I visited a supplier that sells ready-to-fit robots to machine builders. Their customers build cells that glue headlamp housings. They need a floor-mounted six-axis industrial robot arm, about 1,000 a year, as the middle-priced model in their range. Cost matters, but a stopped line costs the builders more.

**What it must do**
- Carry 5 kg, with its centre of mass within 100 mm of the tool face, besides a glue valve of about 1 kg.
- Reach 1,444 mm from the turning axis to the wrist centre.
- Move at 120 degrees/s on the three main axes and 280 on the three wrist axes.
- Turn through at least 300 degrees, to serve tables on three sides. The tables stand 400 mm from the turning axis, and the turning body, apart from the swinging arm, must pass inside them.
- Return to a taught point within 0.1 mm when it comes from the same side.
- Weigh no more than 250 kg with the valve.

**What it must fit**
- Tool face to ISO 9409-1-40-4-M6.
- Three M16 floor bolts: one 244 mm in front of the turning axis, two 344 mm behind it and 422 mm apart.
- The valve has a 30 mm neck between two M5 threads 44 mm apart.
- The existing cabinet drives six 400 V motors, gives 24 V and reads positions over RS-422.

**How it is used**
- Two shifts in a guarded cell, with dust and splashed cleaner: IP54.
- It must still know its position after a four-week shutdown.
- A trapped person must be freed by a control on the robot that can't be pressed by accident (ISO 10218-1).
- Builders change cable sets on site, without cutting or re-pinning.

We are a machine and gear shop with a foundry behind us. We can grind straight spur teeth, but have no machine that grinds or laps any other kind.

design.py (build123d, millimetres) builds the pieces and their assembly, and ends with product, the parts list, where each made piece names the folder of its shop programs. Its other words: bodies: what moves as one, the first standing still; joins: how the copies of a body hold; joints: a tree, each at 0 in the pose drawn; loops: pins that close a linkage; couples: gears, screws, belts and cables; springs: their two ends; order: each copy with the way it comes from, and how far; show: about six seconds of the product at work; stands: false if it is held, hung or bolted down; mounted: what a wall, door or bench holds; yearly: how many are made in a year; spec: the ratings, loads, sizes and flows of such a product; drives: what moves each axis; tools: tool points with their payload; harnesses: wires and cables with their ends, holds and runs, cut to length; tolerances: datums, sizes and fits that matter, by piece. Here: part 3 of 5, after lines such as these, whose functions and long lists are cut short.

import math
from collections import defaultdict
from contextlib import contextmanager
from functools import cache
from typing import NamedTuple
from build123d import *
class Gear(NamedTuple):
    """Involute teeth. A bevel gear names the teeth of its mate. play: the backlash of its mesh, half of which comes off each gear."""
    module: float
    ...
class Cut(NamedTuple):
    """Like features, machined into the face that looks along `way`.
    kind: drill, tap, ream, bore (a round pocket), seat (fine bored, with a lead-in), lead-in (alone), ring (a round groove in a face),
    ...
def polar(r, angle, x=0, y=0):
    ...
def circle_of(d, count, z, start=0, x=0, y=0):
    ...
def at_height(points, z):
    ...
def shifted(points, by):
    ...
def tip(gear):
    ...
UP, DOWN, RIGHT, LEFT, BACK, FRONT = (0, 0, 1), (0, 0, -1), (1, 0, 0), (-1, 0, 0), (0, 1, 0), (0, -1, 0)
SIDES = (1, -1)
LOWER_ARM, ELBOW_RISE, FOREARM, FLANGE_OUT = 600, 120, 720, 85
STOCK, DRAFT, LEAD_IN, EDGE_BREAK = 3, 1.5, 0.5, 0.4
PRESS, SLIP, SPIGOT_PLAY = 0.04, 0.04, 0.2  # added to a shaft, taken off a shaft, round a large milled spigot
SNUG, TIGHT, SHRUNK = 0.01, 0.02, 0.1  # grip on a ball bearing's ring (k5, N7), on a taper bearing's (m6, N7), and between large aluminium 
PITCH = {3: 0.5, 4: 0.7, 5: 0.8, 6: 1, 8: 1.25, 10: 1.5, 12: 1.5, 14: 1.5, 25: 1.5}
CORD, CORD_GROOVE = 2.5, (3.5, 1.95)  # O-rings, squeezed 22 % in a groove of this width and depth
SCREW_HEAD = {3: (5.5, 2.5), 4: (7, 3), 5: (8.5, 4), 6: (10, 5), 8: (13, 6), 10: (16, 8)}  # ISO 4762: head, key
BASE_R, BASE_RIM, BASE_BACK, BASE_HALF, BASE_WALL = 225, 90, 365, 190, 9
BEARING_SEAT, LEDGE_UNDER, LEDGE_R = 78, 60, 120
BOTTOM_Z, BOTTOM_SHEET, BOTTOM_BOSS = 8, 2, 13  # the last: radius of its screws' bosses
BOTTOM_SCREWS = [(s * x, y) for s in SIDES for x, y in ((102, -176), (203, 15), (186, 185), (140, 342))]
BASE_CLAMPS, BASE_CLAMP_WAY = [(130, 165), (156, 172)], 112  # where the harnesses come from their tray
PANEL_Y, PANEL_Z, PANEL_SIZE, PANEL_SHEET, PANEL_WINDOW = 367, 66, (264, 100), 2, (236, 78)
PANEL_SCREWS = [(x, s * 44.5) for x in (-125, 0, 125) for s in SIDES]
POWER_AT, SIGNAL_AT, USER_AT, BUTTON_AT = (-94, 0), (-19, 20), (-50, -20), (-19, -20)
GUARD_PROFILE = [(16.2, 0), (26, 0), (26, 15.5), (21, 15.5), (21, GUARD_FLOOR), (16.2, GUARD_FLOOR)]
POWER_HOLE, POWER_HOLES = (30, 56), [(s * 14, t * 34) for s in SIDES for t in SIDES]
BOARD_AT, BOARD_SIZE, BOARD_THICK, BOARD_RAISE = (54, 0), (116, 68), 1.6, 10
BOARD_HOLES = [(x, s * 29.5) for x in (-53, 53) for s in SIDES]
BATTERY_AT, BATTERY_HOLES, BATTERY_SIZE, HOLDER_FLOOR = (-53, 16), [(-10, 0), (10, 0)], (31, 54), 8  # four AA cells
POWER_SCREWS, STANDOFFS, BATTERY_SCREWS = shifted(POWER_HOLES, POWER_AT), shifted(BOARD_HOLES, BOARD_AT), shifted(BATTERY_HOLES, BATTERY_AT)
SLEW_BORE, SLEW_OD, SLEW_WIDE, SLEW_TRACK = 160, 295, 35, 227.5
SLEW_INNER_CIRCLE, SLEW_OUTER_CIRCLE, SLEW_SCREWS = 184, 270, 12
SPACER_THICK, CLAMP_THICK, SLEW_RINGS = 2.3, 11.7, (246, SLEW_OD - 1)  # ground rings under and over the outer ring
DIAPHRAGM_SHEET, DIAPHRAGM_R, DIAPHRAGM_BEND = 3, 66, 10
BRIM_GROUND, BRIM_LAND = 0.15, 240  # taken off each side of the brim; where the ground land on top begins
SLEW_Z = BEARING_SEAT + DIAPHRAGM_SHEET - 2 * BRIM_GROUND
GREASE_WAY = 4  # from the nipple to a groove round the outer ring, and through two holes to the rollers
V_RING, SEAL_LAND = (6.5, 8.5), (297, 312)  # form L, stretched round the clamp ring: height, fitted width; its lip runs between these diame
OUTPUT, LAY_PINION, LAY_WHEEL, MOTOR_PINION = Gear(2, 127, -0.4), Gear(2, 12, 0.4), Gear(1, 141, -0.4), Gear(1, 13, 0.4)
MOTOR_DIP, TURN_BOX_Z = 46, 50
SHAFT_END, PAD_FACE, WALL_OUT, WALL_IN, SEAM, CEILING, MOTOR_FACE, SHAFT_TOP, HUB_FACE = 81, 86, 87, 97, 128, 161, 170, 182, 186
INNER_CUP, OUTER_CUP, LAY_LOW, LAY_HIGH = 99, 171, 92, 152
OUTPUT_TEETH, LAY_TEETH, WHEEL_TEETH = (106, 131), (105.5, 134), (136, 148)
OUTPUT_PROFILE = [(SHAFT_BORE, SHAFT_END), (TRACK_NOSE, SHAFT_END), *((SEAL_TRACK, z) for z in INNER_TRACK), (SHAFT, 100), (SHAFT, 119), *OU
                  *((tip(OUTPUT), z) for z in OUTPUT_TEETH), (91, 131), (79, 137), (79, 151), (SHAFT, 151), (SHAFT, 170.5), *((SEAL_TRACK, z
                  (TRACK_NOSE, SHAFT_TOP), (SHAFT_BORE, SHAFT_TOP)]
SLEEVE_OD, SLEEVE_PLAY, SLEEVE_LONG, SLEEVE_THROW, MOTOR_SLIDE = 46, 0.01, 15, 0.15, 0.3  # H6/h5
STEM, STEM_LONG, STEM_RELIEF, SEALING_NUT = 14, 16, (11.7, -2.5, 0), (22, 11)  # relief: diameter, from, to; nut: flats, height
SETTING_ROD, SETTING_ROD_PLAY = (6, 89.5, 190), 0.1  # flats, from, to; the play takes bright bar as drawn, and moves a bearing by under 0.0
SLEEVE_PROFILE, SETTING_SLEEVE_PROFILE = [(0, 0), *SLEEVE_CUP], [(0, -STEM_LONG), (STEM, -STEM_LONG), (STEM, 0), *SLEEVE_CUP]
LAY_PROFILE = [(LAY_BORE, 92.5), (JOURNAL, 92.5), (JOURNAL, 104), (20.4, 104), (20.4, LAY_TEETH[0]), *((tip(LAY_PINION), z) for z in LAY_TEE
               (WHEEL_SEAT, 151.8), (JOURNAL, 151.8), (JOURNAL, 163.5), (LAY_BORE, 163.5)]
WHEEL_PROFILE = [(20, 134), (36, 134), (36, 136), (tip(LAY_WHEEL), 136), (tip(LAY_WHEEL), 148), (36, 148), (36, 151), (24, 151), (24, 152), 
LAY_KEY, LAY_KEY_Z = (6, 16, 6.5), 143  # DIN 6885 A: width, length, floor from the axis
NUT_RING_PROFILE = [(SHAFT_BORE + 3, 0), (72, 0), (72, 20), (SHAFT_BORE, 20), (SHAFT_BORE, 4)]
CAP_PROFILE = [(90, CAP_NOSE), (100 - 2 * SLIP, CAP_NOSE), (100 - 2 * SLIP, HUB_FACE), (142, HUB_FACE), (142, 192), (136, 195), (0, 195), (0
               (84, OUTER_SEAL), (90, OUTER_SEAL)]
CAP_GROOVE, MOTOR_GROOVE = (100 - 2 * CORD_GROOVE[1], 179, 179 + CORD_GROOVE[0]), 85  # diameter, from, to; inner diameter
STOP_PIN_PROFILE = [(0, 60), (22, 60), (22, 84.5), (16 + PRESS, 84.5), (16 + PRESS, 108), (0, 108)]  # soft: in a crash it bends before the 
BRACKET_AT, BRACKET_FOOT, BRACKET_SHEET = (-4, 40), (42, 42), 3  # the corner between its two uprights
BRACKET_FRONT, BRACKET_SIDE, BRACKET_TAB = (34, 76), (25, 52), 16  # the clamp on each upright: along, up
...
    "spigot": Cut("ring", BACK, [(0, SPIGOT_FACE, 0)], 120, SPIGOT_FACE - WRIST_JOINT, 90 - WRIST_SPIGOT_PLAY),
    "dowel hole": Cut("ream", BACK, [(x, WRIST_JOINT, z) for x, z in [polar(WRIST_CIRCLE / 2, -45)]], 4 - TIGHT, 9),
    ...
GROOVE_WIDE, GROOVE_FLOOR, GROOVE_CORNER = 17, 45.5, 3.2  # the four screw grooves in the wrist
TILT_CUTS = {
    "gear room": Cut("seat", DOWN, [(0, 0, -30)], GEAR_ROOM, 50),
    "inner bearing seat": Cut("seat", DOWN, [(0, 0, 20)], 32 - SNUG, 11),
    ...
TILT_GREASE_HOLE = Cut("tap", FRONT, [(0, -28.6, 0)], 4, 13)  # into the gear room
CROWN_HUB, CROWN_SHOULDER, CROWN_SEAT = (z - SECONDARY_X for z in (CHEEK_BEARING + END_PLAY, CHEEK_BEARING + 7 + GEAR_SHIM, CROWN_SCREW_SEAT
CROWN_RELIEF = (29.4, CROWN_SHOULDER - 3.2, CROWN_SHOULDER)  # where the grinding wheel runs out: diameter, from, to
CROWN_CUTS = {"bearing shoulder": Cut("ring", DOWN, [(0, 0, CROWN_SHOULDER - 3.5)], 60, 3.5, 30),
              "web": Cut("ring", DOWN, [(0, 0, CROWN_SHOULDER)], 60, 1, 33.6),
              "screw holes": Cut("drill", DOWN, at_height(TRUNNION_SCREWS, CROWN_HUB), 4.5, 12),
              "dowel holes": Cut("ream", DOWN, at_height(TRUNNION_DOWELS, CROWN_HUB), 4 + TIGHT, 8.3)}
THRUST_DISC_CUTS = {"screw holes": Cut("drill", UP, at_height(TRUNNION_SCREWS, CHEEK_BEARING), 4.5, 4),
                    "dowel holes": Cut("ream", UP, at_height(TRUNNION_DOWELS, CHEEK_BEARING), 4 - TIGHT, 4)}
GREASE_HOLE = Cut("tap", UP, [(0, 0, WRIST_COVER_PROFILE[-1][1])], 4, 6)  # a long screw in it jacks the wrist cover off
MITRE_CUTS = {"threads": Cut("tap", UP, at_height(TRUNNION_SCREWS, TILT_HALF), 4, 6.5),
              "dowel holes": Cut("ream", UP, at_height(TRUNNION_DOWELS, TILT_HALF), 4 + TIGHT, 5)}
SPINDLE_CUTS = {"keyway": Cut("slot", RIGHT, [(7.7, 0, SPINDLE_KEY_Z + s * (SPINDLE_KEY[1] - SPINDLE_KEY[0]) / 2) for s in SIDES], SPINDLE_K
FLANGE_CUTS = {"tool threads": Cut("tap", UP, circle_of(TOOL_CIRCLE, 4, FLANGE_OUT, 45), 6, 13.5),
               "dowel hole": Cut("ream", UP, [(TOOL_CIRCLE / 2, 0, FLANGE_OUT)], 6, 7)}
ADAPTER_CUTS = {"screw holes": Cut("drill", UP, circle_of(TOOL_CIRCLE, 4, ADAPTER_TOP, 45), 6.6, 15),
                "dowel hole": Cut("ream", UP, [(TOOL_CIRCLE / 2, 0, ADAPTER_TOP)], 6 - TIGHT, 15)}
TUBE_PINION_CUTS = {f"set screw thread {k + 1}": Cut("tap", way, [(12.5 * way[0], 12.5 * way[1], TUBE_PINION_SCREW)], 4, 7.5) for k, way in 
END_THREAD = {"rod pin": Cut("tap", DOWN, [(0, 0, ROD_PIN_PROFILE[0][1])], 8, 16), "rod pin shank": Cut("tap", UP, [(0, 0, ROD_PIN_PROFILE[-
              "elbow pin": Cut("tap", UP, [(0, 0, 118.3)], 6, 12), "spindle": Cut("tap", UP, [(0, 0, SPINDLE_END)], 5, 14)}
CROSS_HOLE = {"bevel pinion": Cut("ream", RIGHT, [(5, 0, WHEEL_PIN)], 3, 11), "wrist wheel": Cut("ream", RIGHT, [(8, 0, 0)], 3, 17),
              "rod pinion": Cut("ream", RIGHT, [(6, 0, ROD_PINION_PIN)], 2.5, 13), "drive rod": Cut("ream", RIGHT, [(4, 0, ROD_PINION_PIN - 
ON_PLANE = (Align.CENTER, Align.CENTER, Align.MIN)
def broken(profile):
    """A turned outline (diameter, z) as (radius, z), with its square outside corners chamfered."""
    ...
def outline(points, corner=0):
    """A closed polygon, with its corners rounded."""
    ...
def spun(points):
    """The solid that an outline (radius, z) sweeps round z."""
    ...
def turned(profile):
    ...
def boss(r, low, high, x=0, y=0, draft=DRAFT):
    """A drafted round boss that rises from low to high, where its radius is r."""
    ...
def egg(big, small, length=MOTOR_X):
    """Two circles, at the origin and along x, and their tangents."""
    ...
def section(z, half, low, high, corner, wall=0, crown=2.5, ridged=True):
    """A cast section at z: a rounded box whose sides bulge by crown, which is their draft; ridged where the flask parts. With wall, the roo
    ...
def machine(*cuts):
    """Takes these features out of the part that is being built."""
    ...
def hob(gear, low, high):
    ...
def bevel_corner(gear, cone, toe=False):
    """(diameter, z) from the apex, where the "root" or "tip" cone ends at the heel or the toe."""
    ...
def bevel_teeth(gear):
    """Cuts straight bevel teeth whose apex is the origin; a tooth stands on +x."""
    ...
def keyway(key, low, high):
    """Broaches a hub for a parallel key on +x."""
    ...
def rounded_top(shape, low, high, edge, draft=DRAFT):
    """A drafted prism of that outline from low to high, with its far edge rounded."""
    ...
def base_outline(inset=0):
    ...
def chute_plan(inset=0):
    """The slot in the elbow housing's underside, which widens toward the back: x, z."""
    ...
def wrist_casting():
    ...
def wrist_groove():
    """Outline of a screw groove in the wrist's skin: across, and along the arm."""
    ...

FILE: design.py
def make_wrist_housing():
    skin, room = wrist_casting()
    with BuildPart() as wrist:
        add(skin)
        add(room, mode=Mode.SUBTRACT)
        split(bisect_by=Plane.XZ.offset(-SPIGOT_FACE))
        for k in range(4):
            extrude(Rot(0, 90 * k, 0) * Pos(0, 0, GROOVE_FLOOR) * wrist_groove(), 15, mode=Mode.SUBTRACT)
        machine(*WRIST_CUTS.values(), *MARKS["Wrist housing"])
    return wrist.part


@cache
def tilt_casting():
    with BuildPart() as skin:
        add(Plane.YZ.location * boss(TILT_R, 0, TILT_HALF + 2, draft=TILT_TAPER))
        mirror(about=Plane.YZ)
        add(boss(TILT_NOSE_R, 0, TILT_NOSE + 2, draft=0))
    return skin.part, None


def make_tilt_housing():
    with BuildPart() as tilt:
        add(tilt_casting()[0])
        Box(2 * TILT_HALF, 100, 2 * TILT_NOSE, mode=Mode.INTERSECT)
        machine(*TILT_CUTS.values(), TILT_GREASE_HOLE, *MARKS["Tilt housing"])
    return tilt.part

# ======================================================================== Gears and shafts
def make_output_gear():
    with BuildPart() as gear:
        add(turned(OUTPUT_PROFILE))
        machine(Cut("bore", UP, OUTPUT_CUTS["screw holes"].spots, OUTPUT_CUTS["screw holes"].d, SHAFT_TOP - SHAFT_END), OUTPUT_CUTS["dowel holes"])
        hob(OUTPUT, *OUTPUT_TEETH)
    return gear.part


def make_pinion_shaft():
    with BuildPart() as shaft:
        add(turned(LAY_PROFILE))
        machine(*LAY_CUTS.values())
        hob(LAY_PINION, *LAY_TEETH)
    return shaft.part


def make_first_wheel():
    with BuildPart() as wheel:
        add(turned(WHEEL_PROFILE))
        machine(*WHEEL_CUTS.values())
        keyway(LAY_KEY, LAY_TEETH[1], LAY_HIGH)
        hob(LAY_WHEEL, *WHEEL_TEETH)
    return wheel.part


def make_roll_gear():
    with BuildPart() as gear:
        add(turned(ROLL_GEAR_PROFILE))
        machine(*ROLL_GEAR_CUTS.values())
        hob(ROLL_GEAR, *ROLL_TEETH)
    return gear.part


def make_roll_pinion():
    with BuildPart() as pinion:
        add(turned(ROLL_PINION_PROFILE))
        hob(ROLL_PINION, *ROLL_PINION_TEETH)
    return pinion.part


def sawn_tube(d, wall, low, high):
    with BuildPart() as tube:
        with BuildSketch(Plane.XY.offset(low)):
            Circle(d / 2)
            Circle(d / 2 - wall, mode=Mode.SUBTRACT)
        extrude(amount=high - low)
    return tube.part


def drive_tube_profile():
    """Its tail is bored for a bush, so that the drive rod's pulley runs between two bearings."""
    d, wall, low, high = DRIVE_TUBE
    bore, seat = d - 2 * wall, RINGS["Rod bush"][1] - PRESS
    return [(bore, low), (d, low), (d, high), (seat, high), (seat, TAIL_BUSH_Z), (bore, TAIL_BUSH_Z)]


def make_drive_tube():
    return turned_piece(drive_tube_profile())


def drive_rod_profile():
    """It has a journal in each bush, and the bar's size under pinion, pulley and ball bearings."""
    d, low, high = DRIVE_ROD
    journals = [corner for a, b in ROD_JOURNALS for corner in ((d, a - LEAD_IN), (ROD_JOURNAL, a), (ROD_JOURNAL, b), (d, b + LEAD_IN))]
    return [(0, low), (d, low), *journals, (d, high), (0, high)]


def make_drive_rod():
    return turned_piece(drive_rod_profile(), CROSS_HOLE["drive rod"])


def make_tube_pinion():
    with BuildPart() as pinion:
        add(turned(TUBE_PINION_PROFILE))
        machine(*TUBE_PINION_CUTS.values())
        hob(SHAFT_PINION, *TUBE_PINION_TEETH)
    return pinion.part


def make_rod_pinion():
    with BuildPart() as pinion:
        add(turned(ROD_PINION_PROFILE))
        machine(CROSS_HOLE["rod pinion"])
        hob(SHAFT_PINION, *ROD_PINION_TEETH)
    return pinion.part


def make_wrist_wheel():
    with BuildPart() as wheel:
        add(turned(WRIST_WHEEL_PROFILE))
        machine(CROSS_HOLE["wrist wheel"])
        hob(WRIST_WHEEL, *WRIST_WHEEL_TEETH)
    return wheel.part


def bevel_pinion_profile():
    toe, heel = bevel_corner(BEVEL, "tip", True), bevel_corner(BEVEL, "tip")
    return [(0, toe[1]), toe, heel, *BEVEL_SHANK]


def crown_profile():
    toe, heel, back = bevel_corner(CROWN, "tip", True), bevel_corner(CROWN, "tip"), CROWN_SEAT + 2.5
    return [(0, CROWN_HUB), (30, CROWN_HUB), (30, toe[1]), toe, heel, (heel[0], back), (29, back), (29, CROWN_SEAT), (0, CROWN_SEAT)]


def mitre_blank(shank):
    toe, (d, z) = bevel_corner(MITRE, "tip", True), bevel_corner(MITRE, "tip")
    return [(0, toe[1]), toe, (MITRE_OD, round(z * MITRE_OD / d, 2)), *shank]


def make_bevel_pinion():
    with BuildPart() as pinion:
        add(turned(bevel_pinion_profile()))
        machine(CROSS_HOLE["bevel pinion"])
        bevel_teeth(BEVEL)
    return pinion.part


def make_crown_gear():
    with BuildPart() as gear:
        add(turned(crown_profile()))
        d, low, high = CROWN_RELIEF
        machine(*CROWN_CUTS.values())
        machine(Cut("ring", DOWN, [(0, 0, low)], d + 3, high - low, d))
        bevel_teeth(CROWN)
    return gear.part


def make_mitre_gear():
    with BuildPart() as gear:
        add(turned(mitre_blank(MITRE_HUB)))
        machine(*MITRE_CUTS.values())
        bevel_teeth(MITRE)
    return gear.part


def make_flange_spindle():
    with BuildPart() as spindle:
        add(turned(mitre_blank(SPINDLE_SHANK)))
        machine(*SPINDLE_CUTS.values(), END_THREAD["spindle"])
        bevel_teeth(MITRE)
    return spindle.part


# ======================================================================== Turned and milled pieces
def turned_piece(profile, *cuts):
    with BuildPart() as piece:
        with BuildSketch(Plane.XZ):
            add(outline(broken(profile)))
        revolve(axis=Axis.Z)
        machine(*cuts)
    return piece.part


def round_groove(d, low, high):
    return Cut("ring", UP, [(0, 0, high)], d + 10, high - low, d)


def make_nut_ring():
    return turned_piece(NUT_RING_PROFILE, *NUT_RING_CUTS.values())


def hexagon_bar(flats, low, high):
    with BuildPart() as bar:
        with BuildSketch(Plane.XY.offset(low)):
            RegularPolygon(flats / 2, 6, major_radius=False)
        extrude(amount=high - low)
    return bar.part


def make_eccentric_sleeve(profile=SLEEVE_PROFILE, *reliefs):
    with BuildPart() as sleeve:
        add(turned(profile))
        machine(*SLEEVE_CUTS.values(), *reliefs)
        add(hexagon_bar(SETTING_ROD[0] + SETTING_ROD_PLAY, -STEM_LONG, SLEEVE_LONG), mode=Mode.SUBTRACT)
    return sleeve.part


def make_setting_sleeve():
    return make_eccentric_sleeve(SETTING_SLEEVE_PROFILE, round_groove(*STEM_RELIEF))


def make_setting_rod():
    return hexagon_bar(*SETTING_ROD)


def make_seal_sleeve():
    return turned_piece(SEAL_SLEEVE_PROFILE)


def make_guide_hub():
    return turned_piece(GUIDE_HUB_PROFILE)


def make_guide_collar():
    return turned_piece(GUIDE_COLLAR_PROFILE, *GUIDE_COLLAR_CUTS)


def make_guide_tube():
    return sawn_tube(*GUIDE_TUBE)


def make_button_guard():
    return turned_piece(GUARD_PROFILE)


def make_stop_pin():
    return turned_piece(STOP_PIN_PROFILE)


def make_hub_cap():
    return turned_piece(CAP_PROFILE, round_groove(*CAP_GROOVE), *CAP_CUTS.values())


def make_bearing_carrier():
    return turned_piece(CARRIER_PROFILE, *CARRIER_CUTS.values())


def make_rod_pin():
    return turned_piece(ROD_PIN_PROFILE, END_THREAD["rod pin"], END_THREAD["rod pin shank"])


def make_spring_pin():
    return turned_piece(SPRING_PIN_PROFILE)


def make_elbow_pin():
    return turned_piece(ELBOW_PIN_PROFILE, END_THREAD["elbow pin"], *ELBOW_PIN_CUTS.values())


def make_spring_roller():
    return turned_piece(ROLLER_PROFILE, round_groove(*ROLLER_GROOVE))


def make_shaft_support():
    return turned_piece(SUPPORT_PROFILE)


def make_bearing_spacer():
    return turned_piece(SPACER_PROFILE)


def make_wrist_cover():
    return turned_piece(WRIST_COVER_PROFILE, GREASE_HOLE)


def make_thrust_disc():
    return turned_piece(THRUST_DISC_PROFILE, *THRUST_DISC_CUTS.values())


def make_tool_flange():
    with BuildPart() as flange:
        add(turned(FLANGE_PROFILE))
        keyway(SPINDLE_KEY, FLANGE_PROFILE[0][1], FLANGE_OUT)
        machine(*FLANGE_CUTS.values(), *MARKS["Tool flange"])
    return flange.part


def make_tool_adapter():
    return turned_piece(ADAPTER_PROFILE, *ADAPTER_CUTS.values())


def eye_outline():
    with BuildSketch() as shape:
        Circle(EYE_R)
        Rectangle(EYE_LONG, EYE_NECK, align=(Align.MIN, Align.CENTER))
        fillet(shape.vertices().filter_by_position(Axis.X, 1, EYE_R - 1), 12)
    return shape.sketch


def make_rod_eye():
    with BuildPart() as eye:
        extrude(eye_outline(), EYE_WIDE / 2, both=True)
        machine(*EYE_CUTS.values())
    return eye.part


def make_rod_tube():
    return sawn_tube(ROD_OD, ROD_WALL, 0, ROD_LONG)


def lid_outline():
    with BuildSketch() as shape:
        Circle(LID_R)
        with Locations(*LID_SCREWS, *LID_DOWELS):
            Circle(8)
        with Locations(ROLL_PINION_AT):
            Circle(18)
        for screw, dowel in zip(LID_SCREWS[::2], LID_DOWELS):  # a dowel shares its ear with a screw
            a, b = Vector(screw), Vector(dowel)
            out = (a + b).normalized() * 8
            add(outline([tuple(p)[:2] for p in (a + out, b + out, b - out, a - out)]))
        fillet([v for v in shape.vertices() if abs(math.hypot(v.X, v.Y) - LID_R) < 0.01 and abs(v.Y) > 1], 5.5)
    return shape.sketch


def make_gear_lid():
    with BuildPart() as lid:
        extrude(Pos(0, 0, LID_FACE) * lid_outline(), LID_THICK)
        machine(*GEAR_LID_CUTS.values())
    return lid.part


def make_motor_plate():
    with BuildPart() as plate:
        extrude(section(BACK_FACE, *HOUSING[-1][1:]), PLATE_THICK - REBATE_DEEP)
        extrude(section(BACK_FACE, *HOUSING[-1][1:], wall=REBATE_WIDE), PLATE_THICK)
        machine(*MOTOR_PLATE_CUTS.values())
    return plate.part


# ======================================================================== Sheet pieces and the board
def holes(d, spots):
    with Locations(*[spot[:2] for spot in spots]):
        Circle(d / 2, mode=Mode.SUBTRACT)


def sheet(flat, thickness):
    with BuildPart() as plate:
        extrude(flat, thickness, dir=UP)
    return plate.part


def bottom_plate_flat():
    with BuildSketch() as flat:
        add(base_outline(BASE_WALL + 2))
        holes(5.5, BOTTOM_SCREWS + BASE_CLAMPS + TRAY_POSTS)
    return flat.sketch


def connector_plate_flat():
    with BuildSketch() as flat:
        RectangleRounded(*PANEL_SIZE, 6)
        with Locations(POWER_AT):
            RectangleRounded(*POWER_HOLE, 2, mode=Mode.SUBTRACT)
        holes(5.5, PANEL_SCREWS)
        holes(4.5, POWER_SCREWS)
        holes(16.2, [SIGNAL_AT, USER_AT, BUTTON_AT])
        holes(3.4, STANDOFFS + BATTERY_SCREWS)
    return flat.sketch


def stop_sector_flat():
    (near, far), (a, b) = SECTOR_R, SECTOR_ANGLES
    with BuildSketch() as flat:
        with BuildLine():
            CenterArc((0, 0), far, a, b - a)
            CenterArc((0, 0), near, a, b - a)
            Line(polar(near, a), polar(far, a))
            Line(polar(near, b), polar(far, b))
        make_face()
        fillet(flat.vertices(), 4)
    return flat.sketch


def damper_pad_flat():
    with BuildSketch() as flat:
        RectangleRounded(PAD_SIZE, PAD_SIZE, 5)
        holes(RINGS["Pad sleeve"][1] - 0.4, [(0, 0)])
    return flat.sketch


def guide_seal_flat():
    """Larger than its seat; the fitter slits it to each hole, and beds the cables in sealant."""
    with BuildSketch() as flat:
        Circle(GUIDE_SEAL[0] / 2 + GUIDE_SEAL[2])
        holes(CLAMP_BORE, GUIDE_HOLES)
    return flat.sketch


def retainer_flat():
    with BuildSketch() as flat:
        SlotOverall(80, 42)
        holes(19, [(k * SECONDARY_X, 0) for k in (-1, 0, 1)])
        holes(4.5, RETAINER_SCREWS)
    return flat.sketch


def slew_ring_flat(hole=0):
    with BuildSketch() as flat:
        Circle(SLEW_RINGS[1] / 2)
        holes(SLEW_RINGS[0], [(0, 0)])
        if hole:
            holes(hole, CLAMP_RING_THREADS.spots)
    return flat.sketch


def make_spacer_ring():
    return sheet(slew_ring_flat(11), SPACER_THICK)


def make_clamp_ring():
    with BuildPart() as ring:
        extrude(slew_ring_flat(), CLAMP_THICK)
        machine(CLAMP_RING_THREADS)
    return ring.part


def make_bottom_plate():
    return sheet(bottom_plate_flat(), BOTTOM_SHEET)


def make_connector_plate():
    return sheet(connector_plate_flat(), PANEL_SHEET)


def make_stop_sector():
    with BuildPart() as sector:
        extrude(stop_sector_flat(), SECTOR_THICK, dir=UP)
        machine(*SECTOR_CUTS.values())
    return sector.part


def make_damper_pad():
    return sheet(damper_pad_flat(), PAD_THICK)


def make_guide_seal():
    return sheet(guide_seal_flat(), GUIDE_SEAL[1])


def make_bearing_retainer():
    return sheet(retainer_flat(), RETAINER_SHEET)


def make_measurement_board():
    with BuildSketch() as flat:
        Rectangle(*BOARD_SIZE)
        holes(3.2, BOARD_HOLES)
    return sheet(flat.sketch, BOARD_THICK)


def diaphragm_section(wall=0):
    """Half of all that lies under the diaphragm's upper face, or with wall under its lower face."""
    brim, crown, r = SLEW_Z + BRIM_GROUND - wall, TURN_BOX_Z + SHAFT_END - wall, DIAPHRAGM_R - wall
    with BuildSketch(Plane.XZ) as half:
        add(outline([(0, 60), (170, 60), (170, brim), (r + 2, brim), (r, crown), (0, crown)]))
        fillet(half.vertices().sort_by_distance((r, crown))[0], DIAPHRAGM_BEND + DIAPHRAGM_SHEET - wall)
        fillet(half.vertices().sort_by_distance((r, brim))[0], DIAPHRAGM_BEND + wall)
    return half.sketch


def make_diaphragm():
    with BuildPart() as diaphragm:
        revolve(diaphragm_section(), Axis.Z)
        revolve(diaphragm_section(DIAPHRAGM_SHEET), Axis.Z, mode=Mode.SUBTRACT)
        Cylinder(SLEW_OD / 2 - 0.5, 400, mode=Mode.INTERSECT)
        split(bisect_by=Plane.XY.offset(BEARING_SEAT))
        machine(Cut("ring", UP, [(0, 0, SLEW_Z + 1)], SLEW_OD, 1, BRIM_LAND))
        machine(*DIAPHRAGM_CUTS.values())
    return diaphragm.part


def bent_strip(foot, high):
    """A strip of the brackets' sheet: its foot runs along y from the heel at the origin, and its upright along z."""
    t = BRACKET_SHEET
    with BuildPart() as strip:
        with BuildSketch(Plane.YZ) as side:
            Polygon((0, 0), (foot, 0), (foot, t), (t, t), (t, high), (0, high), align=None)
            fillet(side.vertices().sort_by_distance((0, 0))[0], 2 * t)
            fillet(side.vertices().sort_by_distance((t, t))[0], t)
        extrude(amount=BRACKET_TAB / 2, both=True)
    return strip.part


def make_cable_bracket():
    t, (x, front), (y, side) = BRACKET_SHEET, BRACKET_FRONT, BRACKET_SIDE
    with BuildPart() as bracket:
        with Locations((3 * t, 3 * t)):
            Box(BRACKET_FOOT[0] - 3 * t, BRACKET_FOOT[1] - 3 * t, t, align=Align.MIN)
        add(Pos(x, 0) * bent_strip(4 * t, front + BRACKET_TAB / 2))
        add(Pos(0, y) * Rot(0, 0, -90) * bent_strip(4 * t, side + BRACKET_TAB / 2))
        machine(Cut("bore", UP, at_height(BRACKET_HOLES, t), 6.6, t), Cut("bore", FRONT, [(x, 0, front)], 5.5, t), Cut("bore", LEFT, [(0, y, side)], 5.5, t))
    return bracket.part


def cable_arm_eye():
    with BuildSketch() as eye:
        Circle(26)
        holes(GUIDE_TUBE[0] + 1, [(0, 0)])
    return eye.sketch


def make_cable_arm():
    with BuildPart() as arm:
        extrude(Pos(0, 0, CABLE_ARM_TOP) * cable_arm_eye(), -BRACKET_SHEET)
        add(Plane((CABLE_ARM_R, 0, CABLE_ARM_TOP), FRONT, DOWN).location * bent_strip(CABLE_ARM_R - 22, CABLE_ARM_TOP - CABLE_ARM_END))
    return arm.part


def rolled(band):
    (start, end), (low, high) = band.arc, band.height
    with BuildPart() as strip:
        revolve(Rot(0, 0, start) * (Plane.XZ * outline([(band.r, low), (band.r + TRAY_SHEET, low), (band.r + TRAY_SHEET, high), (band.r, high)])), Axis.Z, end - start)
        with Locations(*[Rot(0, 0, a) * Pos(band.r, 0, z + s * TIE_BRIDGE / 2) for a in band.ties for z in band.levels for s in SIDES]):
            Box(4 * TRAY_SHEET, *TIE_SLOT, mode=Mode.SUBTRACT)
    return strip.part


def make_cable_drum():
    return rolled(DRUM)


def make_cable_fence():
    return rolled(FENCE)


def cable_shelf_flat():
    with BuildSketch() as flat:
        Circle(FENCE.r + 2)
        for at in TRAY_POSTS:
            SlotCenterPoint(Vector(at) * 0.9, at, 16)
        holes(2 * (DRUM.r + 5), [(0, 0)])
        holes(5.5, TRAY_POSTS)
    return flat.sketch


def make_cable_shelf():
    return sheet(cable_shelf_flat(), TRAY_SHEET)


def chute_body(wall=0):
    """The cable chute's outside, or with wall the room in it, which is open below and behind."""
    with BuildPart() as body:
        extrude(Plane.YZ * outline([*shifted(CHUTE_ROOF, (wall, wall / 2)), (85 + wall, CHUTE_ROOF[-1][1]), (89 + wall, BACK_FACE + wall)]), 20, both=True)
        extrude(Plane.XZ * chute_plan(wall - CHUTE_GRIP), -100, mode=Mode.INTERSECT)
    return body.part


def make_cable_chute():
    with BuildPart() as chute:
        add(chute_body())
        add(chute_body(CHUTE_WALL), mode=Mode.SUBTRACT)
    return chute.part


def valve_bracket_leg():
    with BuildSketch() as leg:
        Circle(TOOL_HALF)
        Rectangle(2 * TOOL_HALF, TOOL_LEG, align=(Align.CENTER, Align.MIN))
        holes(6.6, ADAPTER_CUTS["screw holes"].spots)
    return leg.sketch

def valve_bracket_shelf():
    with BuildSketch() as shelf:
        add(outline(SHELF))
        fillet([v for v in shelf.vertices() if v.X > 30 or v.Y > 10], 5)
        with Locations((VALVE_AT[0] + 20, VALVE_AT[1])):
            SlotCenterToCenter(40, VALVE_NECK + 1, mode=Mode.SUBTRACT)
        holes(5.5, [(VALVE_AT[0] + x, VALVE_AT[1] + y) for x, y in VALVE_SCREWS])
    return shelf.sketch


def make_valve_bracket():
    with BuildPart() as bracket:
        extrude(valve_bracket_leg(), TOOL_SHEET)
        revolve(bracket.faces().sort_by(Axis.Y)[-1], Axis((0, TOOL_LEG, -TOOL_BEND), LEFT), TOOL_FOLD)
        extrude(ON_SHELF * valve_bracket_shelf(), TOOL_SHEET)
    return bracket.part


def make_balance_spring():
    """The coils as a plain tube, with a hook at each end."""
    r = (SPRING_OD - SPRING_WIRE) / 2
    with BuildPart() as spring:
        with BuildSketch(Plane.XY.offset(r)) as wire:
            with Locations((r, 0)):
                Circle(SPRING_WIRE / 2 - 0.02)
        revolve(axis=Axis((0, 0, r), BACK), revolution_arc=240)
        extrude(wire.sketch, SPRING_SHANK)
        add(Pos(0, 0, SPRING_LONG) * Rot(180, 0, 0) * spring.part)
        with BuildSketch(Plane.XY.offset(r + SPRING_SHANK - SPRING_WIRE / 2)):
            Circle(SPRING_OD / 2)
            Circle(SPRING_OD / 2 - SPRING_WIRE, mode=Mode.SUBTRACT)
        extrude(amount=SPRING_LONG - 2 * (r + SPRING_SHANK) + SPRING_WIRE)
        Cylinder(SPRING_OD, SPRING_LONG, align=ON_PLANE, mode=Mode.INTERSECT)
    return spring.part


# ======================================================================== Bought parts
def make_screw(d, length):
    head, key = SCREW_HEAD[d]
    with BuildPart() as screw:
        add(spun([(0, -length), (0.4 * d, -length), (d / 2, 0.1 * d - length), (d / 2, 0), (head / 2, 0), (head / 2, 0.9 * d), (0.45 * head, d), (0, d)]))
        with BuildSketch(Plane.XY.offset(d)):
            RegularPolygon(key / 2, 6, major_radius=False)
        extrude(amount=-0.55 * d, mode=Mode.SUBTRACT)
    return screw.part


def make_ring(bore, outside, width):
    """A washer, bush or cap."""
    return spun([(bore / 2, 0), (outside / 2, 0), (outside / 2, width), (bore / 2, width)])


def make_dowel(d, length):
    r = (d + SNUG) / 2  # m6
    return spun([(0, 0), (0.4 * d, 0), (r, 0.1 * d), (r, length - 0.1 * d), (0.4 * d, length), (0, length)])


def make_roll_pin(d, length):
    """As driven in."""
    with BuildPart() as pin:
        add(make_ring(0.6 * d, d + 2 * PRESS, length))
        Box(d, 0.1 * d, 3 * length, align=(Align.MIN, Align.CENTER, Align.CENTER), mode=Mode.SUBTRACT)
    return pin.part


def make_o_ring(bore):
    with BuildPart() as ring:
        Torus((bore + CORD) / 2, CORD / 2)
    return ring.part


def make_circlip():
    r = CIRCLIP_GROOVE[0] / 2
    with BuildSketch() as flat:
        Circle(r)
        holes(2 * r - 6.6, [(0.8, 0)])
        with Locations(*[polar(r - 3.1, s * 20) for s in SIDES]):
            Circle(2.9)
            Circle(1.25, mode=Mode.SUBTRACT)
        Rectangle(2 * r, 8, align=(Align.MIN, Align.CENTER), mode=Mode.SUBTRACT)
    return sheet(flat.sketch, CIRCLIP[1])


def make_key(width, length, floor):
    with BuildPart() as key:
        with BuildSketch(Plane((floor, 0, 0), UP, RIGHT)):
            SlotOverall(length, width)
        extrude(amount=width)
    return key.part


def make_ball_ring(size, outer):
    """The balls are drawn as one ridge on the outer ring, which runs in the inner ring's track."""
    bore, outside, width = BALL[size]
    high = (outside - bore) / 2
    r, rim = bore / 2 + 0.32 * high + SLIP * outer, (outside if outer else bore) / 2
    with BuildPart() as ring:
        add(spun([(rim, 0), (rim, width), (r + 0.1 * high * outer, width), (r, 0.7 * width), (r - 0.15 * high, width / 2), (r, 0.3 * width), (r + 0.1 * high * outer, 0)]))
        if outer and size[0] == "F":
            add(make_ring(outside - 1, *BALL_FLANGE))
    return ring.part


def make_taper_ring(size, outer):
    """The cup's back lies on z = 0; the rollers are drawn as one cone on the inner ring."""
    bore, outside, width, cup = TAPER[size]
    r, high = bore / 2, (outside - bore) / 2
    track = lambda z: r + high * (0.7 + 0.2 * z / cup)
    if outer:
        return spun([(track(0), 0), (r + high, 0), (r + high, cup), (track(cup), cup)])
    return spun([(r, 0.5), (r + 0.3 * high, 0.5), (track(2) - 0.03, 2), (track(cup) - 0.03, cup), (r + 0.45 * high, width), (r, width)])


def make_seal(size):
    """Unstrained: the lip is smaller than its shaft, the jacket larger than its seat. The air side lies on z = 0."""
    bore, outside, width = Vector(SEAL[size]) + (-0.6, 0.2, 0)
    lip = [(0.93, 0), (1, 0.1), (1, 0.9), (0.93, 1), (0.74, 1), (0.72, 0.28), (0.3, 0.28), (0.38, 0.66), (0.34, 0.95), (0.23, 0.95), (0, 0.72), (0.2, 0.28), (0.22, 0)]
    return spun([(bore / 2 + a * (outside - bore) / 2, b * width) for a, b in lip])


def make_nilos_ring():
    """Clamped against a 32005's cone, whose face lies on z = 0; its rim runs on the cup."""
    bore, outside, width, cup = TAPER["32005"]
    r, t, rim = outside / 2 - 0.3, NILOS_SHEET, cup - width + SLIP
    return spun([(bore / 2, 0), (r - 3, 0), (r - t, -1.5), (r - t, rim), (r, rim), (r, t - 1.5), (r - 3, t), (bore / 2, t)])


def make_cover_gasket():
    return sheet(section(0, *HOUSING[-1][1:], wall=REBATE_WIDE - 3) - section(0, *HOUSING[-1][1:], wall=REBATE_WIDE), COVER_GASKET)


def make_bottom_seal():
    """An angle of sponge rubber, stuck round the bottom plate's edge; it is wider than the gap to the base's wall."""
    with BuildPart() as seal:
        extrude(base_outline(BASE_WALL - 0.6) - base_outline(BASE_WALL + 2), BOTTOM_SHEET, dir=UP)
        extrude(base_outline(BASE_WALL - 0.6) - base_outline(BASE_WALL + 6), 2, dir=DOWN)
    return seal.part


def make_main_bearing_ring(outer):
    r, roller, middle, rim = SLEW_TRACK / 2 + 0.1 * outer, 10, SLEW_WIDE / 2, (SLEW_OD if outer else SLEW_BORE) / 2
    spots = circle_of(SLEW_OUTER_CIRCLE if outer else SLEW_INNER_CIRCLE, SLEW_SCREWS, SLEW_WIDE)
    with BuildPart() as ring:
        add(spun([(r, 0), (rim, 0), (rim, SLEW_WIDE), (r, SLEW_WIDE), (r, middle + roller), (r + roller, middle), (r, middle - roller)]))
        machine(Cut("bore", UP, spots, 11 if outer else 10, SLEW_WIDE))
        if outer:
            machine(Cut("bore", UP, spots, 17.5, 10.8), round_groove(SLEW_OD - 2, middle - GREASE_WAY / 2, middle + GREASE_WAY / 2))
            with Locations(Plane((0, 0, middle), z_dir=(1, 1, 0))):
                Cylinder(GREASE_WAY / 2 - 0.5, SLEW_OD, mode=Mode.SUBTRACT)
    return ring.part


def make_v_ring():
    """As stretched on from its free bore of 270; its back lies on z = 0, and its lip is drawn a little into the face that it runs on."""
    (high, wide), r = V_RING, SLEW_RINGS[1] / 2 - 0.2
    return spun([(r, 0), (r + 5, 0), (r + 5, 4), (r + 2, 5), (r + high, wide - 0.5), (r + high - 0.5, wide + 0.3), (r, 6)])


def make_grease_nipple():
    with BuildPart() as nipple:  # DIN 71412 A
        add(make_hexagon(7, 3, 2, 3))
        add(spun([(1, -5.5), (3, -5.5), (3, 3), (2.2, 5), (2.2, 6), (3.25, 7), (3.25, 8), (2, 10), (1, 10)]))
    return nipple.part


def motor_room(motor):
    """The inside of a motor's case: the shaft's bearing bores, and a room each for stator, brake and resolver."""
    r, points = motor.shaft / 2 + 0.03, [(0, -5)]
    for d, low, high in (motor.stator, motor.brake, motor.resolver):
        points += [(r, low), (d / 2, low), (d / 2, high), (r, high)]
    return spun([points[0], (r, -5), *points[1:-1], (0, motor.resolver[2])])


def make_main_motor_case():
    m = MAIN_MOTOR
    with BuildPart() as case:
        with BuildSketch():
            Rectangle(m.square, m.square)
            Circle(m.corners / 2, mode=Mode.INTERSECT)
        extrude(amount=MOTOR_FLANGE)
        with BuildSketch():
            RectangleRounded(MOTOR_BODY, MOTOR_BODY, 30)
            with PolarLocations(MOTOR_BODY / 2 - 1, 4), Locations(*[(0, y) for y in MOTOR_RIBS]):
                Circle(3)
        extrude(amount=MOTOR_CAP[1])
        with BuildSketch(Plane.XY.offset(MOTOR_CAP[1])):
            RectangleRounded(MOTOR_CAP[0], MOTOR_CAP[0], 46)
        extrude(amount=m.length - 13 - MOTOR_CAP[1])
        fillet(case.faces().filter_by_position(Axis.Z, MOTOR_CAP[1] - 0.1, MOTOR_CAP[1] + 0.1)[0].outer_wire().edges(), 8)
        with BuildSketch(mode=Mode.PRIVATE) as lid:
            RectangleRounded(MOTOR_CAP[0] + 3, MOTOR_CAP[0] + 3, 47.5)
        add(rounded_top(lid.sketch, m.length - 13, m.length, 5))
        with BuildSketch(Plane((8 - MOTOR_CAP[0] / 2, 0, MOTOR_PAD[2]), BACK, LEFT)):
            RectangleRounded(*MOTOR_PAD[:2], 4)
        extrude(amount=10.5)
        add(boss(m.spigot / 2 - SLIP / 2, 0, -3, draft=0))
        for d, z in MOTOR_SOCKETS.values():
            add(Plane((0, 0, z), z_dir=RIGHT).location * turned([(0, 45), (d + 7, 45), (d + 7, 51), (d, 51), (d, MOTOR_MOUTH), (0, MOTOR_MOUTH)]))
        machine(Cut("bore", UP, circle_of(m.circle, 4, MOTOR_FLANGE, 45), 6.6, MOTOR_FLANGE),
                Cut("bore", UP, circle_of(m.circle + 19, 4, m.length, 45), 31, m.length - MOTOR_FLANGE),
                Cut("ring", UP, circle_of(100, 4, m.length), 11, 4, 8.5))
        add(motor_room(m), mode=Mode.SUBTRACT)
    return case.part


def make_wrist_motor_case():
    m = WRIST_MOTOR
    with BuildPart() as case:
        with BuildSketch():
            Rectangle(m.square, m.square)
            Circle(m.corners / 2, mode=Mode.INTERSECT)
        extrude(amount=m.length)
        add(boss(m.spigot / 2, 0, -2.5, draft=0))
        with Locations(*at_height(WRIST_MOTOR_SOCKETS, m.length)):
            Box(20, 12, 2, align=ON_PLANE)
        machine(Cut("bore", UP, circle_of(m.circle, 4, 8, 45), 5.3, 8), Cut("bore", UP, circle_of(m.circle + 6, 4, m.length, 45), 15, m.length - 8))
        add(motor_room(m), mode=Mode.SUBTRACT)
    return case.part


def make_motor_insert(motor, which):
    """Stator, brake or resolver."""
    d, low, high = getattr(motor, which)
    bore = motor.magnets + 1.5 if which == "stator" else motor.shaft + 1
    return turned([(bore, low), (d, low), (d, high), (bore, high)])


def rotor_profile(motor, nose):
    _, low, high = motor.stator
    end = motor.resolver[2] - 1
    return [*nose, (motor.shaft, low + 0.1), (motor.magnets, low + 0.1), (motor.magnets, high - 0.1), (motor.shaft, high - 0.1), (motor.shaft, end), (0, end)]


def make_main_motor_rotor():
    low, high = WHEEL_TEETH[0] - 1 - MOTOR_FACE, WHEEL_TEETH[1] + 2 - MOTOR_FACE
    with BuildPart() as rotor:
        add(turned(rotor_profile(MAIN_MOTOR, [(0, low), (tip(MOTOR_PINION), low), (tip(MOTOR_PINION), high), (11, high), (11, high + 2), (MAIN_MOTOR.shaft, high + 9)])))
        hob(MOTOR_PINION, low, high)
    return rotor.part


def make_wrist_motor_rotor():
    end = BELT_PLANES[0] - 5 - PLATE_BACK
    return turned(rotor_profile(WRIST_MOTOR, [(0, end), (WRIST_MOTOR.shaft, end)]))


def pitch_radius(teeth):
    return teeth * BELT_PITCH / (2 * math.pi)


def pulley_screws(teeth, bore):
    """Ends of the screw holes: across the hub of a small pulley, along the locking bush of a large one."""
    if teeth == LARGE_PULLEY:
        return [((s * (bore / 2 + 5), 0, 2 * PULLEY_MIDDLE - PULLEY_HUB), (s * (bore / 2 + 5), 0, 0)) for s in SIDES]
    return [((*polar(bore / 2 + 5, a), PULLEY_HUB / 2), (*polar(bore / 2 - 1, a), PULLEY_HUB / 2)) for a in (0, 90)]


def make_pulley(teeth, bore):
    """HTD 3M; the hub's end lies on z = 0 and a groove on +x. The small one has no flange at its free end, so that it slides into the belt."""
    r, low, bushed = pitch_radius(teeth) - BELT_CORD, PULLEY_HUB + PULLEY_FLANGE, teeth == LARGE_PULLEY
    with BuildPart() as pulley:
        with BuildSketch(Plane.XY.offset(low)):
            Circle(r)
            with PolarLocations(r - 0.25, teeth):
                Circle(1.05, mode=Mode.SUBTRACT)
        extrude(amount=PULLEY_FACE)
        with Locations((0, 0, PULLEY_HUB), *[(0, 0, low + PULLEY_FACE)] * bushed):
            Cylinder(r + 2.3, PULLEY_FLANGE, align=ON_PLANE)
        Cylinder(bore / 2 + (9 if bushed else 5), PULLEY_HUB, align=ON_PLANE)
        Cylinder((bore - PRESS * bushed) / 2, 50, mode=Mode.SUBTRACT)
        machine(*[Cut("bore", Vector(a) - b, [a], 4, math.dist(a, b)) for a, b in pulley_screws(teeth, bore)])
    return pulley.part


def make_belt():
    """Round the large pulley at the origin and the small one along x; a tooth lies on -x."""
    big, small = pitch_radius(LARGE_PULLEY), pitch_radius(SMALL_PULLEY)
    with BuildSketch() as side:
        add(egg(big + 0.8, small + 0.8, BELT_CENTRES))
        add(egg(big - BELT_CORD, small - BELT_CORD, BELT_CENTRES), mode=Mode.SUBTRACT)
        cord = egg(big, small, BELT_CENTRES).wire()
        start = cord.param_at_point((-big, 0, 0))
        shares = [(start + k / BELT_TEETH) % 1 for k in range(BELT_TEETH)]
        inward = math.copysign(0.3, Vector(UP).cross(cord.tangent_at(start)).X)
        with Locations(*[cord.position_at(t) + Vector(UP).cross(cord.tangent_at(t)) * inward for t in shares]):
            Circle(0.9)
    with BuildPart() as belt:
        extrude(side.sketch, BELT_WIDE / 2, both=True)
    return belt.part


def make_set_screw():
    with BuildPart() as screw:
        add(turned([(0, -5), (4, -5), (4, 0), (0, 0)]))
        with BuildSketch():
            RegularPolygon(1, 6, major_radius=False)
        extrude(amount=-2.5, mode=Mode.SUBTRACT)
    return screw.part


def make_hexagon(flats, length, bore, deep, stud=0):
    """A nut, standoff or post."""
    with BuildPart() as post:
        with BuildSketch():
            RegularPolygon(flats / 2, 6, major_radius=False)
        extrude(amount=length)
        if stud:
            add(boss(bore / 2, 0, -stud, draft=0))
        machine(Cut("bore", UP, [(0, 0, length)], bore, deep))
    return post.part


def make_elbow_buffer():
    return turned([(0, -9), (6, -9), (6, 0), (20, 0), (20, 15), (0, 15)])


def make_eye_bolt():
    with BuildPart() as eye:  # DIN 580 M10
        add(spun([(0, -17), (5, -17), (5, 0), (12.5, 0), (12.5, 4), (6, 9), (0, 9)]))
        with Locations((0, 0, 23)):
            Torus(17.5, 5, rotation=(0, 90, 0))
    return eye.part


def make_oil_plug():
    with BuildPart() as plug:  # DIN 906
        add(turned([(0, -10), (12, -10), (12, 0), (0, 0)]))
        with BuildSketch():
            RegularPolygon(3, 6, major_radius=False)
        extrude(amount=-5, mode=Mode.SUBTRACT)
    return plug.part


def make_cable_clamp():
    """A lined ring on a tapped boss; the boss stands on z = 0 and the cable runs along x."""
    with BuildPart() as clamp:
        Cylinder(5, CLAMP_HIGH, align=ON_PLANE)
        with Locations(Plane((0, 0, CLAMP_HIGH), z_dir=RIGHT)):
            Cylinder(CLAMP_BORE / 2 + 3, 14)
            Cylinder(CLAMP_BORE / 2, 14, mode=Mode.SUBTRACT)
        Cylinder(2.5, 9, align=ON_PLANE, mode=Mode.SUBTRACT)
    return clamp.part


def make_gland():
    with BuildPart() as gland:
        add(turned([(GLAND_BORE, -9), (25, -9), (25, 0), (29, 0), (29, 24), (23, 30), (GLAND_BORE, 30)]))
        add(make_hexagon(30, 7, 25, 7))
    return gland.part


def make_panel_socket():
    return turned([(0, -16), (12, -16), (12, -12), (16, -12), (16, 0), (21, 0), (21, 3), (14, 3), (14, 12), (11, 12), (11, 10.5), (0, 10.5)])


def make_brake_button():
    return turned([(0, -24), (14, -24), (14, -12), (16, -12), (16, 0), (19, 0), (19, 2), (12, 2), (12, 4), (0, 4)])


def make_power_socket():
    wide, high = POWER_HOLE
    with BuildPart() as socket:
        with BuildSketch():
            RectangleRounded(wide + 12, high + 22, 4)
        extrude(amount=7)
        with BuildSketch():
            RectangleRounded(wide + 4, high + 4, 4)
            RectangleRounded(wide - 2, high - 2, 2, mode=Mode.SUBTRACT)
        extrude(amount=26)
        with BuildSketch():
            RectangleRounded(wide - 1, high - 1, 2)
        extrude(amount=-24)
        machine(Cut("bore", DOWN, at_height(POWER_HOLES, 0), 4, 7))
    return socket.part


def make_battery():
    with BuildPart() as pack:
        with BuildSketch(Plane.XY.offset(HOLDER_FLOOR)):
            RectangleRounded(BATTERY_SIZE[0], BATTERY_SIZE[0], 7)
        extrude(amount=BATTERY_SIZE[1])
    return pack.part


def make_battery_clip():
    """Four springy fingers on a tapped foot."""
    with BuildPart() as clip:
        with BuildSketch():
            RectangleRounded(BATTERY_SIZE[0] + 3, BATTERY_SIZE[0] + 3, 8.5)
        extrude(amount=44)
        with BuildSketch(Plane.XY.offset(HOLDER_FLOOR)):
            RectangleRounded(BATTERY_SIZE[0] - 2 * PRESS, BATTERY_SIZE[0] - 2 * PRESS, 7)
            Rectangle(60, 8, 45)
            Rectangle(60, 8, -45)
        extrude(amount=44, mode=Mode.SUBTRACT)
        machine(Cut("bore", DOWN, at_height(BATTERY_HOLES, 0), 3, 5.5))
    return clip.part


def make_signal_box():
    """Its foot lies on z = 0, x points up and y backward."""
    with BuildPart() as box:
        with BuildSketch(Plane.XY.offset(3)):
            RectangleRounded(52, 62, 5)
        extrude(amount=21)
        fillet(box.edges().group_by(Axis.Z)[-1], 2)
        Cylinder(24, 3, align=ON_PLANE)
        with Locations(Plane((0, 30, 14), z_dir=BACK)):
            Cylinder(6, 12, align=ON_PLANE)  # M12 socket
        spots = [(x, 0, 24) for x in BOX_SCREWS]
        machine(Cut("bore", UP, spots, 4.5, 24), Cut("bore", UP, spots, 8, 6), Cut("ring", UP, [(0, s * 14, 24) for s in SIDES], 8, 6, 5.5))  # two M8 sockets
    return box.part


def make_glue_valve():
    with BuildPart() as valve:
        add(turned(VALVE_PROFILE))
        with Locations((0, 0, -46)):
            Box(32, 32, 26)
        add(Plane((0, 0, -48), z_dir=RIGHT).location * turned([(0, 0), (16, 0), (16, 24), (22, 24), (22, 36), (14, 36), (14, 48), (0, 48)]))  # flow screw
        add(Plane((21, 0, 4), z_dir=(0.5, 0, -1)).location * turned([(0, 0), (9, 0), (9, 14), (12, 14), (12, 38), (0, 38)]))  # air fitting; the glue comes in at the top
        add(Plane((0, 0, -96), z_dir=LEFT).location * turned([(0, 0), (7, 0), (7, 12), (0, 12)]))
        machine(Cut("bore", DOWN, at_height(VALVE_SCREWS, 0), 5, 10))
    return valve.part


def make_valve_knob():
    return turned([(0, 12), (18, 12), (26, 15), (26, 24), (20, 28), (0, 28)])


# ======================================================================== Parts list
ORANGE, BLACK, STEEL, ZINC = "#e0602a paint", "black plastic", "steel", "zinc steel"
GREY_IRON, DUCTILE_IRON, CAST_ALUMINIUM, ALUMINIUM = "cast iron", "ductile iron", "aluminium A356", "aluminium 6061-T6"
GEAR_STEEL, PIN_STEEL, BAR_STEEL, MILD_STEEL, SHEET_STEEL = "case-hardening steel 16MnCr5", "alloy steel 42CrMo4", "steel C45", "mild steel S235", "steel DC01"
MADE = {
    (GREY_IRON, ORANGE): ["Base", "Gear floor", "Frame", "Right cover", "Left cover"],
    (DUCTILE_IRON, ORANGE): ["Crank", "Tilt housing"],
    (CAST_ALUMINIUM, ORANGE): ["Lower arm", "Elbow housing", "Arm tube", "Wrist housing"],  # heat treated to T6 by the foundry
    (ALUMINIUM, ORANGE): ["Hub cap", "Wrist cover", "Motor plate"],
    (ALUMINIUM, "aluminium"): ["Gear lid", "Shaft support", "Tool adapter", "Button guard"],
    (GEAR_STEEL, STEEL): ["Pinion shaft", "First wheel", "Roll gear", "Roll pinion", "Tube pinion", "Rod pinion", "Wrist wheel",
                          "Bevel pinion", "Crown gear", "Mitre gear", "Flange spindle", "Seal sleeve"],
    (PIN_STEEL, STEEL): ["Output gear"],
    (PIN_STEEL, "blackened steel"): ["Rod pin", "Spring pin", "Elbow pin", "Tool flange"],
    (BAR_STEEL, "blackened steel"): ["Nut ring", "Bearing carrier", "Spring roller"],
    (BAR_STEEL, STEEL): ["Drive rod", "Drive tube", "Bearing spacer", "Thrust disc", "Eccentric sleeve", "Setting sleeve", "Setting rod"],
    (MILD_STEEL, ORANGE): ["Rod eye", "Rod tube", "Stop sector"],
    (SHEET_STEEL, ZINC): ["Bottom plate", "Connector plate", "Cable bracket", "Cable arm", "Bearing retainer", "Cable drum", "Cable shelf", "Cable fence"],
    (SHEET_STEEL, "blackened steel"): ["Diaphragm", "Spacer ring"],
    (MILD_STEEL, "blackened steel"): ["Clamp ring", "Valve bracket", "Stop pin"],
    (MILD_STEEL, ZINC): ["Guide hub", "Guide tube", "Guide collar"],
    ("spring steel", ORANGE): ["Balance spring"],
    ("rubber NBR", "black rubber"): ["Damper pad", "Guide seal", "Cable chute"],
    ("ABS", "#e0602a plastic"): ["Rear cover"],
    ("FR4", "green plastic"): ["Measurement board"],
}
PIECES = {name: {"folder": name.lower().replace(" ", "_"), "material": material, "finish": finish} for (material, finish), names in MADE.items() for name in names}


def thread(d, start, end, male=False, pitch=None):
    return {"male": male, "d": d, "pitch": pitch or PITCH[d], "from": list(start), "to": list(end)}


def bought(name, sold_as, finish=STEEL, material="steel", **more):
    PIECES[name] = {"bought": sold_as, "finish": finish, "material": material, **more}


for kind, sold_as, colour, grams in (("Main", "servo motor 1 kW 3.2 Nm 400 V with 24 V brake and its varistor, resolver, oil seal and pinion", ORANGE, (1700, 3000, 900, 200, 1400)),
                                     ("Wrist", "servo motor 200 W 0.64 Nm 400 V with 24 V brake and its varistor, and resolver", "black paint", (330, 600, 200, 70, 250))):
    for part, finish, weight in zip(("case", "stator", "brake", "resolver", "rotor"), (colour, "copper", "blackened steel", "aluminium", STEEL), grams):
        bought(f"{kind} motor {part}", sold_as, finish, "aluminium" if part == "case" else "steel", grams=weight)
for size, (bore, outside, width) in BALL.items():
    for ring in ("inner", "outer"):
        kind = {"608": "sealed", "698": "sealed", "3004": "sealed double row angular contact", "6002": "sealed", "6805": "sealed thin", "6806": "sealed thin",
                "6816": "sealed thin", "6902": "sealed thin", "F6806": "sealed flanged", "7002": "angular contact"}.get(size)
        bought(f"Bearing {size} {ring}", f"{kind} ball bearing {size}, {bore} x {outside} x {width}" if kind else f"BEARING {size}")
for size, (bore, outside, width, _) in TAPER.items():
    for ring in ("inner", "outer"):
        bought(f"Bearing {size} {ring}", f"taper roller bearing {size}, {bore} x {outside} x {width}")
for size, (bore, outside, width) in SEAL.items():
    bought(f"Shaft seal {size}", f"shaft seal DIN3760 {bore} x {outside} x {width}", "black rubber", "rubber NBR")
PULLEYS = {"Motor pulley": (SMALL_PULLEY, 8), "Shaft pulley": (LARGE_PULLEY, 8), "Tube pulley": (LARGE_PULLEY, 15)}
for name, (teeth, bore) in PULLEYS.items():
    bought(name, f"timing pulley HTD 3M, {teeth} teeth, {'with keyless locking bush' if teeth == LARGE_PULLEY else 'bore'} {bore}", "aluminium", "aluminium")
PIECES["Setting sleeve"]["threads"] = [thread(STEM, (0, 0, -STEM_LONG), (0, 0, STEM_RELIEF[1]), True)]
PIECES["Motor pulley"]["threads"] = [thread(4, *ends) for ends in pulley_screws(*PULLEYS["Motor pulley"])]
bought("Belt", f"timing belt HTD {BELT_TEETH * BELT_PITCH}-3M-{BELT_WIDE}", "black rubber", "rubber")
MAIN_BEARING = "sealed bolted crossed roller bearing 160 x 295 x 35 with grease groove"
bought("Main bearing inner", MAIN_BEARING, grams=4700,
       threads=[thread(10, (x, y, 0), (x, y, SLEW_WIDE)) for x, y, _ in circle_of(SLEW_INNER_CIRCLE, SLEW_SCREWS, 0)])
bought("Main bearing outer", MAIN_BEARING, grams=6700)
bought("V-ring", "V-ring seal VL-300", "black rubber", "rubber NBR")
bought("Grease nipple", "grease nipple DIN71412 A M6 x 1", ZINC, threads=[thread(6, (0, 0, 0), (0, 0, -5.5), True)])
bought("Sealing nut", f"sealing lock nut M{STEM} x 1.5", ORANGE, threads=[thread(STEM, (0, 0, 0), (0, 0, SEALING_NUT[1]))])
bought("Wheel key", "parallel key DIN6885 A 6 x 6 x 16")
bought("Flange key", "parallel key DIN6885 A 5 x 5 x 16")
for sold_as, look, names in (("large washer ISO7093", (ZINC,), ("Washer M6", "Washer M8", "Cover washer")), ("shaft end washer", (), ("End washer", "Pin washer", "Roller washer")),
                             ("precision shim ring", (), ("Cup shim", "Pin shim", "Crown shim", "Pinion shim", "Spindle shim")),
                             ("bonded seal, steel and nitrile,", (ZINC,), ("Bonded seal M6", "Bonded seal M10")),
                             ("spacer sleeve", (), ("Distance sleeve", "Spindle spacer", "Pulley spacer", "Pad sleeve")),
                             ("oiled thrust washer, thickness graded in steps of 0.1,", ("bronze", "bronze"), ("Thrust washer",)),
                             ("polyurethane damper bush, 92 Shore A,", ("black rubber", "TPU"), ("Damper bush",))):
    for name in names:
        bought(name, f"{sold_as} " + " x ".join(f"{size:g}" for size in RINGS[name]), *look)
bought("Rod bush", "sintered bush 8 x 12 x 8", "bronze", "bronze")
bought("Sealing cap", f"sealing cap {GEAR_ROOM} x 2", ZINC)
bought("Nilos ring", "Nilos ring 32005 AV", ZINC)
bought("Cover gasket", f"self-adhesive EPDM foam tape 3 x {COVER_GASKET}", "black rubber", "foam")
bought("Bottom seal", "self-adhesive EPDM foam angle profile 7 x 4", "black rubber", "foam")
bought("Circlip", "bore circlip DIN 472 42 x 1.75", "blackened steel", "spring steel", flexible=True)
for bore in (86, 96):
    bought(f"O-ring {bore}", f"ORING {bore}x{CORD}", "black rubber", "rubber NBR")
bought("Oil plug", "taper screw plug DIN906 M12 x 1.5", ZINC, threads=[thread(12, (0, 0, 0), (0, 0, -10), True)])
bought("Lifting eye", "eye bolt DIN580 M10", ORANGE, threads=[thread(10, (0, 0, 0), (0, 0, -17), True)])  # 170 kg each in the ring's plane; slung from a spreader
bought("Elbow buffer", "rubber buffer 20 x 15 with stud M6", "black rubber", "rubber NBR", threads=[thread(6, (0, 0, 0), (0, 0, -9), True)])
bought("Cable clamp", f"hinged, lined cable clamp {CLAMP_BORE} with a brass insert M5", BLACK, "PA66", threads=[thread(5, (0, 0, 0), (0, 0, 9))])
bought("Cable gland", "split cable gland M25 x 1.5, cable 9 to 17", BLACK, "PA66", threads=[thread(25, (0, 0, 0), (0, 0, -9), True)])
bought("Cover post", f"hexagon standoff M5 x {POST_LONG}, male-female", ZINC,
       threads=[thread(5, (0, 0, 0), (0, 0, -8), True), thread(5, (0, 0, POST_LONG), (0, 0, POST_LONG - 12))])
bought("Shelf post", f"hexagon standoff M5 x {TRAY_RAISE}, female-female", ZINC, threads=[thread(5, (0, 0, 0), (0, 0, TRAY_RAISE))])
bought("Board standoff", "hexagon standoff M3 x 10, female-female", "brass", "brass", threads=[thread(3, (0, 0, 0), (0, 0, BOARD_RAISE))])
bought("Panel socket", "panel socket M12, 8 poles, 30 V 2 A", "chrome", "brass", threads=[thread(16, (0, 0, 0), (0, 0, -12), True, 1.5)])
bought("Brake button", "push button 16 mm, two changeover contacts, 24 V 5 A", BLACK, "PA66", threads=[thread(16, (0, 0, 0), (0, 0, -12), True, 1.5)])
bought("Panel nut", "panel nut M16 x 1.5", "chrome", "brass", threads=[thread(16, (0, 0, 0), (0, 0, 3), pitch=1.5)])
bought("Power socket", "heavy-duty panel socket, 40 poles, 400 V 9 A", "grey paint", "aluminium", grams=160,
       threads=[thread(4, (x, y, 0), (x, y, 7)) for x, y in POWER_HOLES])
bought("Battery", "primary lithium battery pack 7.2 V 5.2 Ah with fuse and protection diodes", "#28508c plastic", "ABS", grams=75)
bought("Battery clip", "battery clip 31 x 31 with brass inserts M3", BLACK, "PA66", threads=[thread(3, (x, y, 0), (x, y, 5.5)) for x, y in BATTERY_HOLES])
bought("Signal box", "junction box, M12 to two M8, 30 V 2 A", "dark grey paint", "aluminium", grams=180)
bought("Glue valve", "air-operated glue dispensing valve", "aluminium", "aluminium", grams=620, threads=[thread(5, (x, y, 0), (x, y, 10)) for x, y in VALVE_SCREWS])
bought("Valve knob", "air-operated glue dispensing valve", BLACK, "PA66", grams=10)

# ======================================================================== Assembly: each copy is placed, given its body and put in, in turn
# Screws are class 12.9 and set in thread locker; the joint faces of gear cases, gear lid, motor plate, wrist and connector plate get flange sealant
# Gearboxes 1 to 3 run in oil, the gears of axes 4 to 6 in grease
PLACES, HOSTS, JOINS, JOINTS, COUPLES, ORDER = defaultdict(list), {}, [], [], [], []
BENCHES = [ORDER]
FLIP = Rot(180, 0, 0)
BOTH, INNER = ("inner", "outer"), ("inner",)


class Wheel(NamedTuple):
    """A gear in its place, and the joint that it turns with."""
    copy: str
    joint: str
    place: Location
    gear: Gear


def numbers(vector):
    return [round(v, 4) + 0.0 for v in vector]


def point(place, at=(0, 0, 0)):
    return numbers((place * Pos(at)).position)


def heading(place, way=UP):
    return numbers((place * Pos(way)).position - place.position)


def facing(at, way, x_dir=None):
    return Plane(origin=at, x_dir=x_dir, z_dir=way).location


def lay(piece, host, place, join=None):
    """One copy, carried by a body or by another copy, to which it may be joined."""
    PLACES[piece].append(place)
    copy = f"{piece}-{len(PLACES[piece])}"
    HOSTS[copy] = host
    if join:
        JOINS.append([copy, host, join])
    return copy


def put(copies, place=None, way=UP, travel=0, **how):
    if travel:
        how |= {"from": heading(place, way), "travel": travel}
    BENCHES[-1].append({"put": copies, **how})


def fit(piece, host, place, travel=0, way=UP, join=None, **how):
    """One copy, which comes from `way` in its own coordinates."""
    copy = lay(piece, host, place, join)
    put([copy], place, way, travel, **how)
    return copy


def fit_all(piece, host, places, travel, way=UP, join=None):
    copies = [lay(piece, host, place, join) for place in places]
    put(copies, places[0], way, travel)
    return copies


def spread(place, spots, z=None, flip=False):
    return [place * Pos(*p[:2], p[2] if z is None else z) * (FLIP if flip else Pos()) for p in spots]


def screws(d, length, host, places, aside=None):
    """With aside, a screw is brought in from there before it goes into its hole."""
    piece = f"Screw M{d}x{length}"
    PIECES[piece] = {"bought": f"ISO4762 M{d}x{length}"}
    if aside:
        return [fit(piece, host, place, path=[heading(place, (0, 0, length + 8)), aside]) for place in places]
    return fit_all(piece, host, places, length + 2)


def dowels(d, length, host, places):
    bought(f"Dowel {d}x{length}", f"hardened dowel pin ISO8734 {d} x {length}")
    return fit_all(f"Dowel {d}x{length}", host, places, length + 8, join="press")


def roll_pin(d, length, host, place):
    bought(f"Roll pin {d}x{length}", f"slotted spring pin ISO8752 {d} x {length}", "blackened steel", "spring steel")
    fit(f"Roll pin {d}x{length}", host, place * facing((-length / 2, 0, 0), RIGHT), length + 2, join="press")


def screws_on(washer, d, length, host, places, aside=None):
    """Screws, each on a washer or seal."""
    fit_all(washer, host, places, 10)
    screws(d, length, host, [place * Pos(0, 0, RINGS[washer][2]) for place in places], aside)
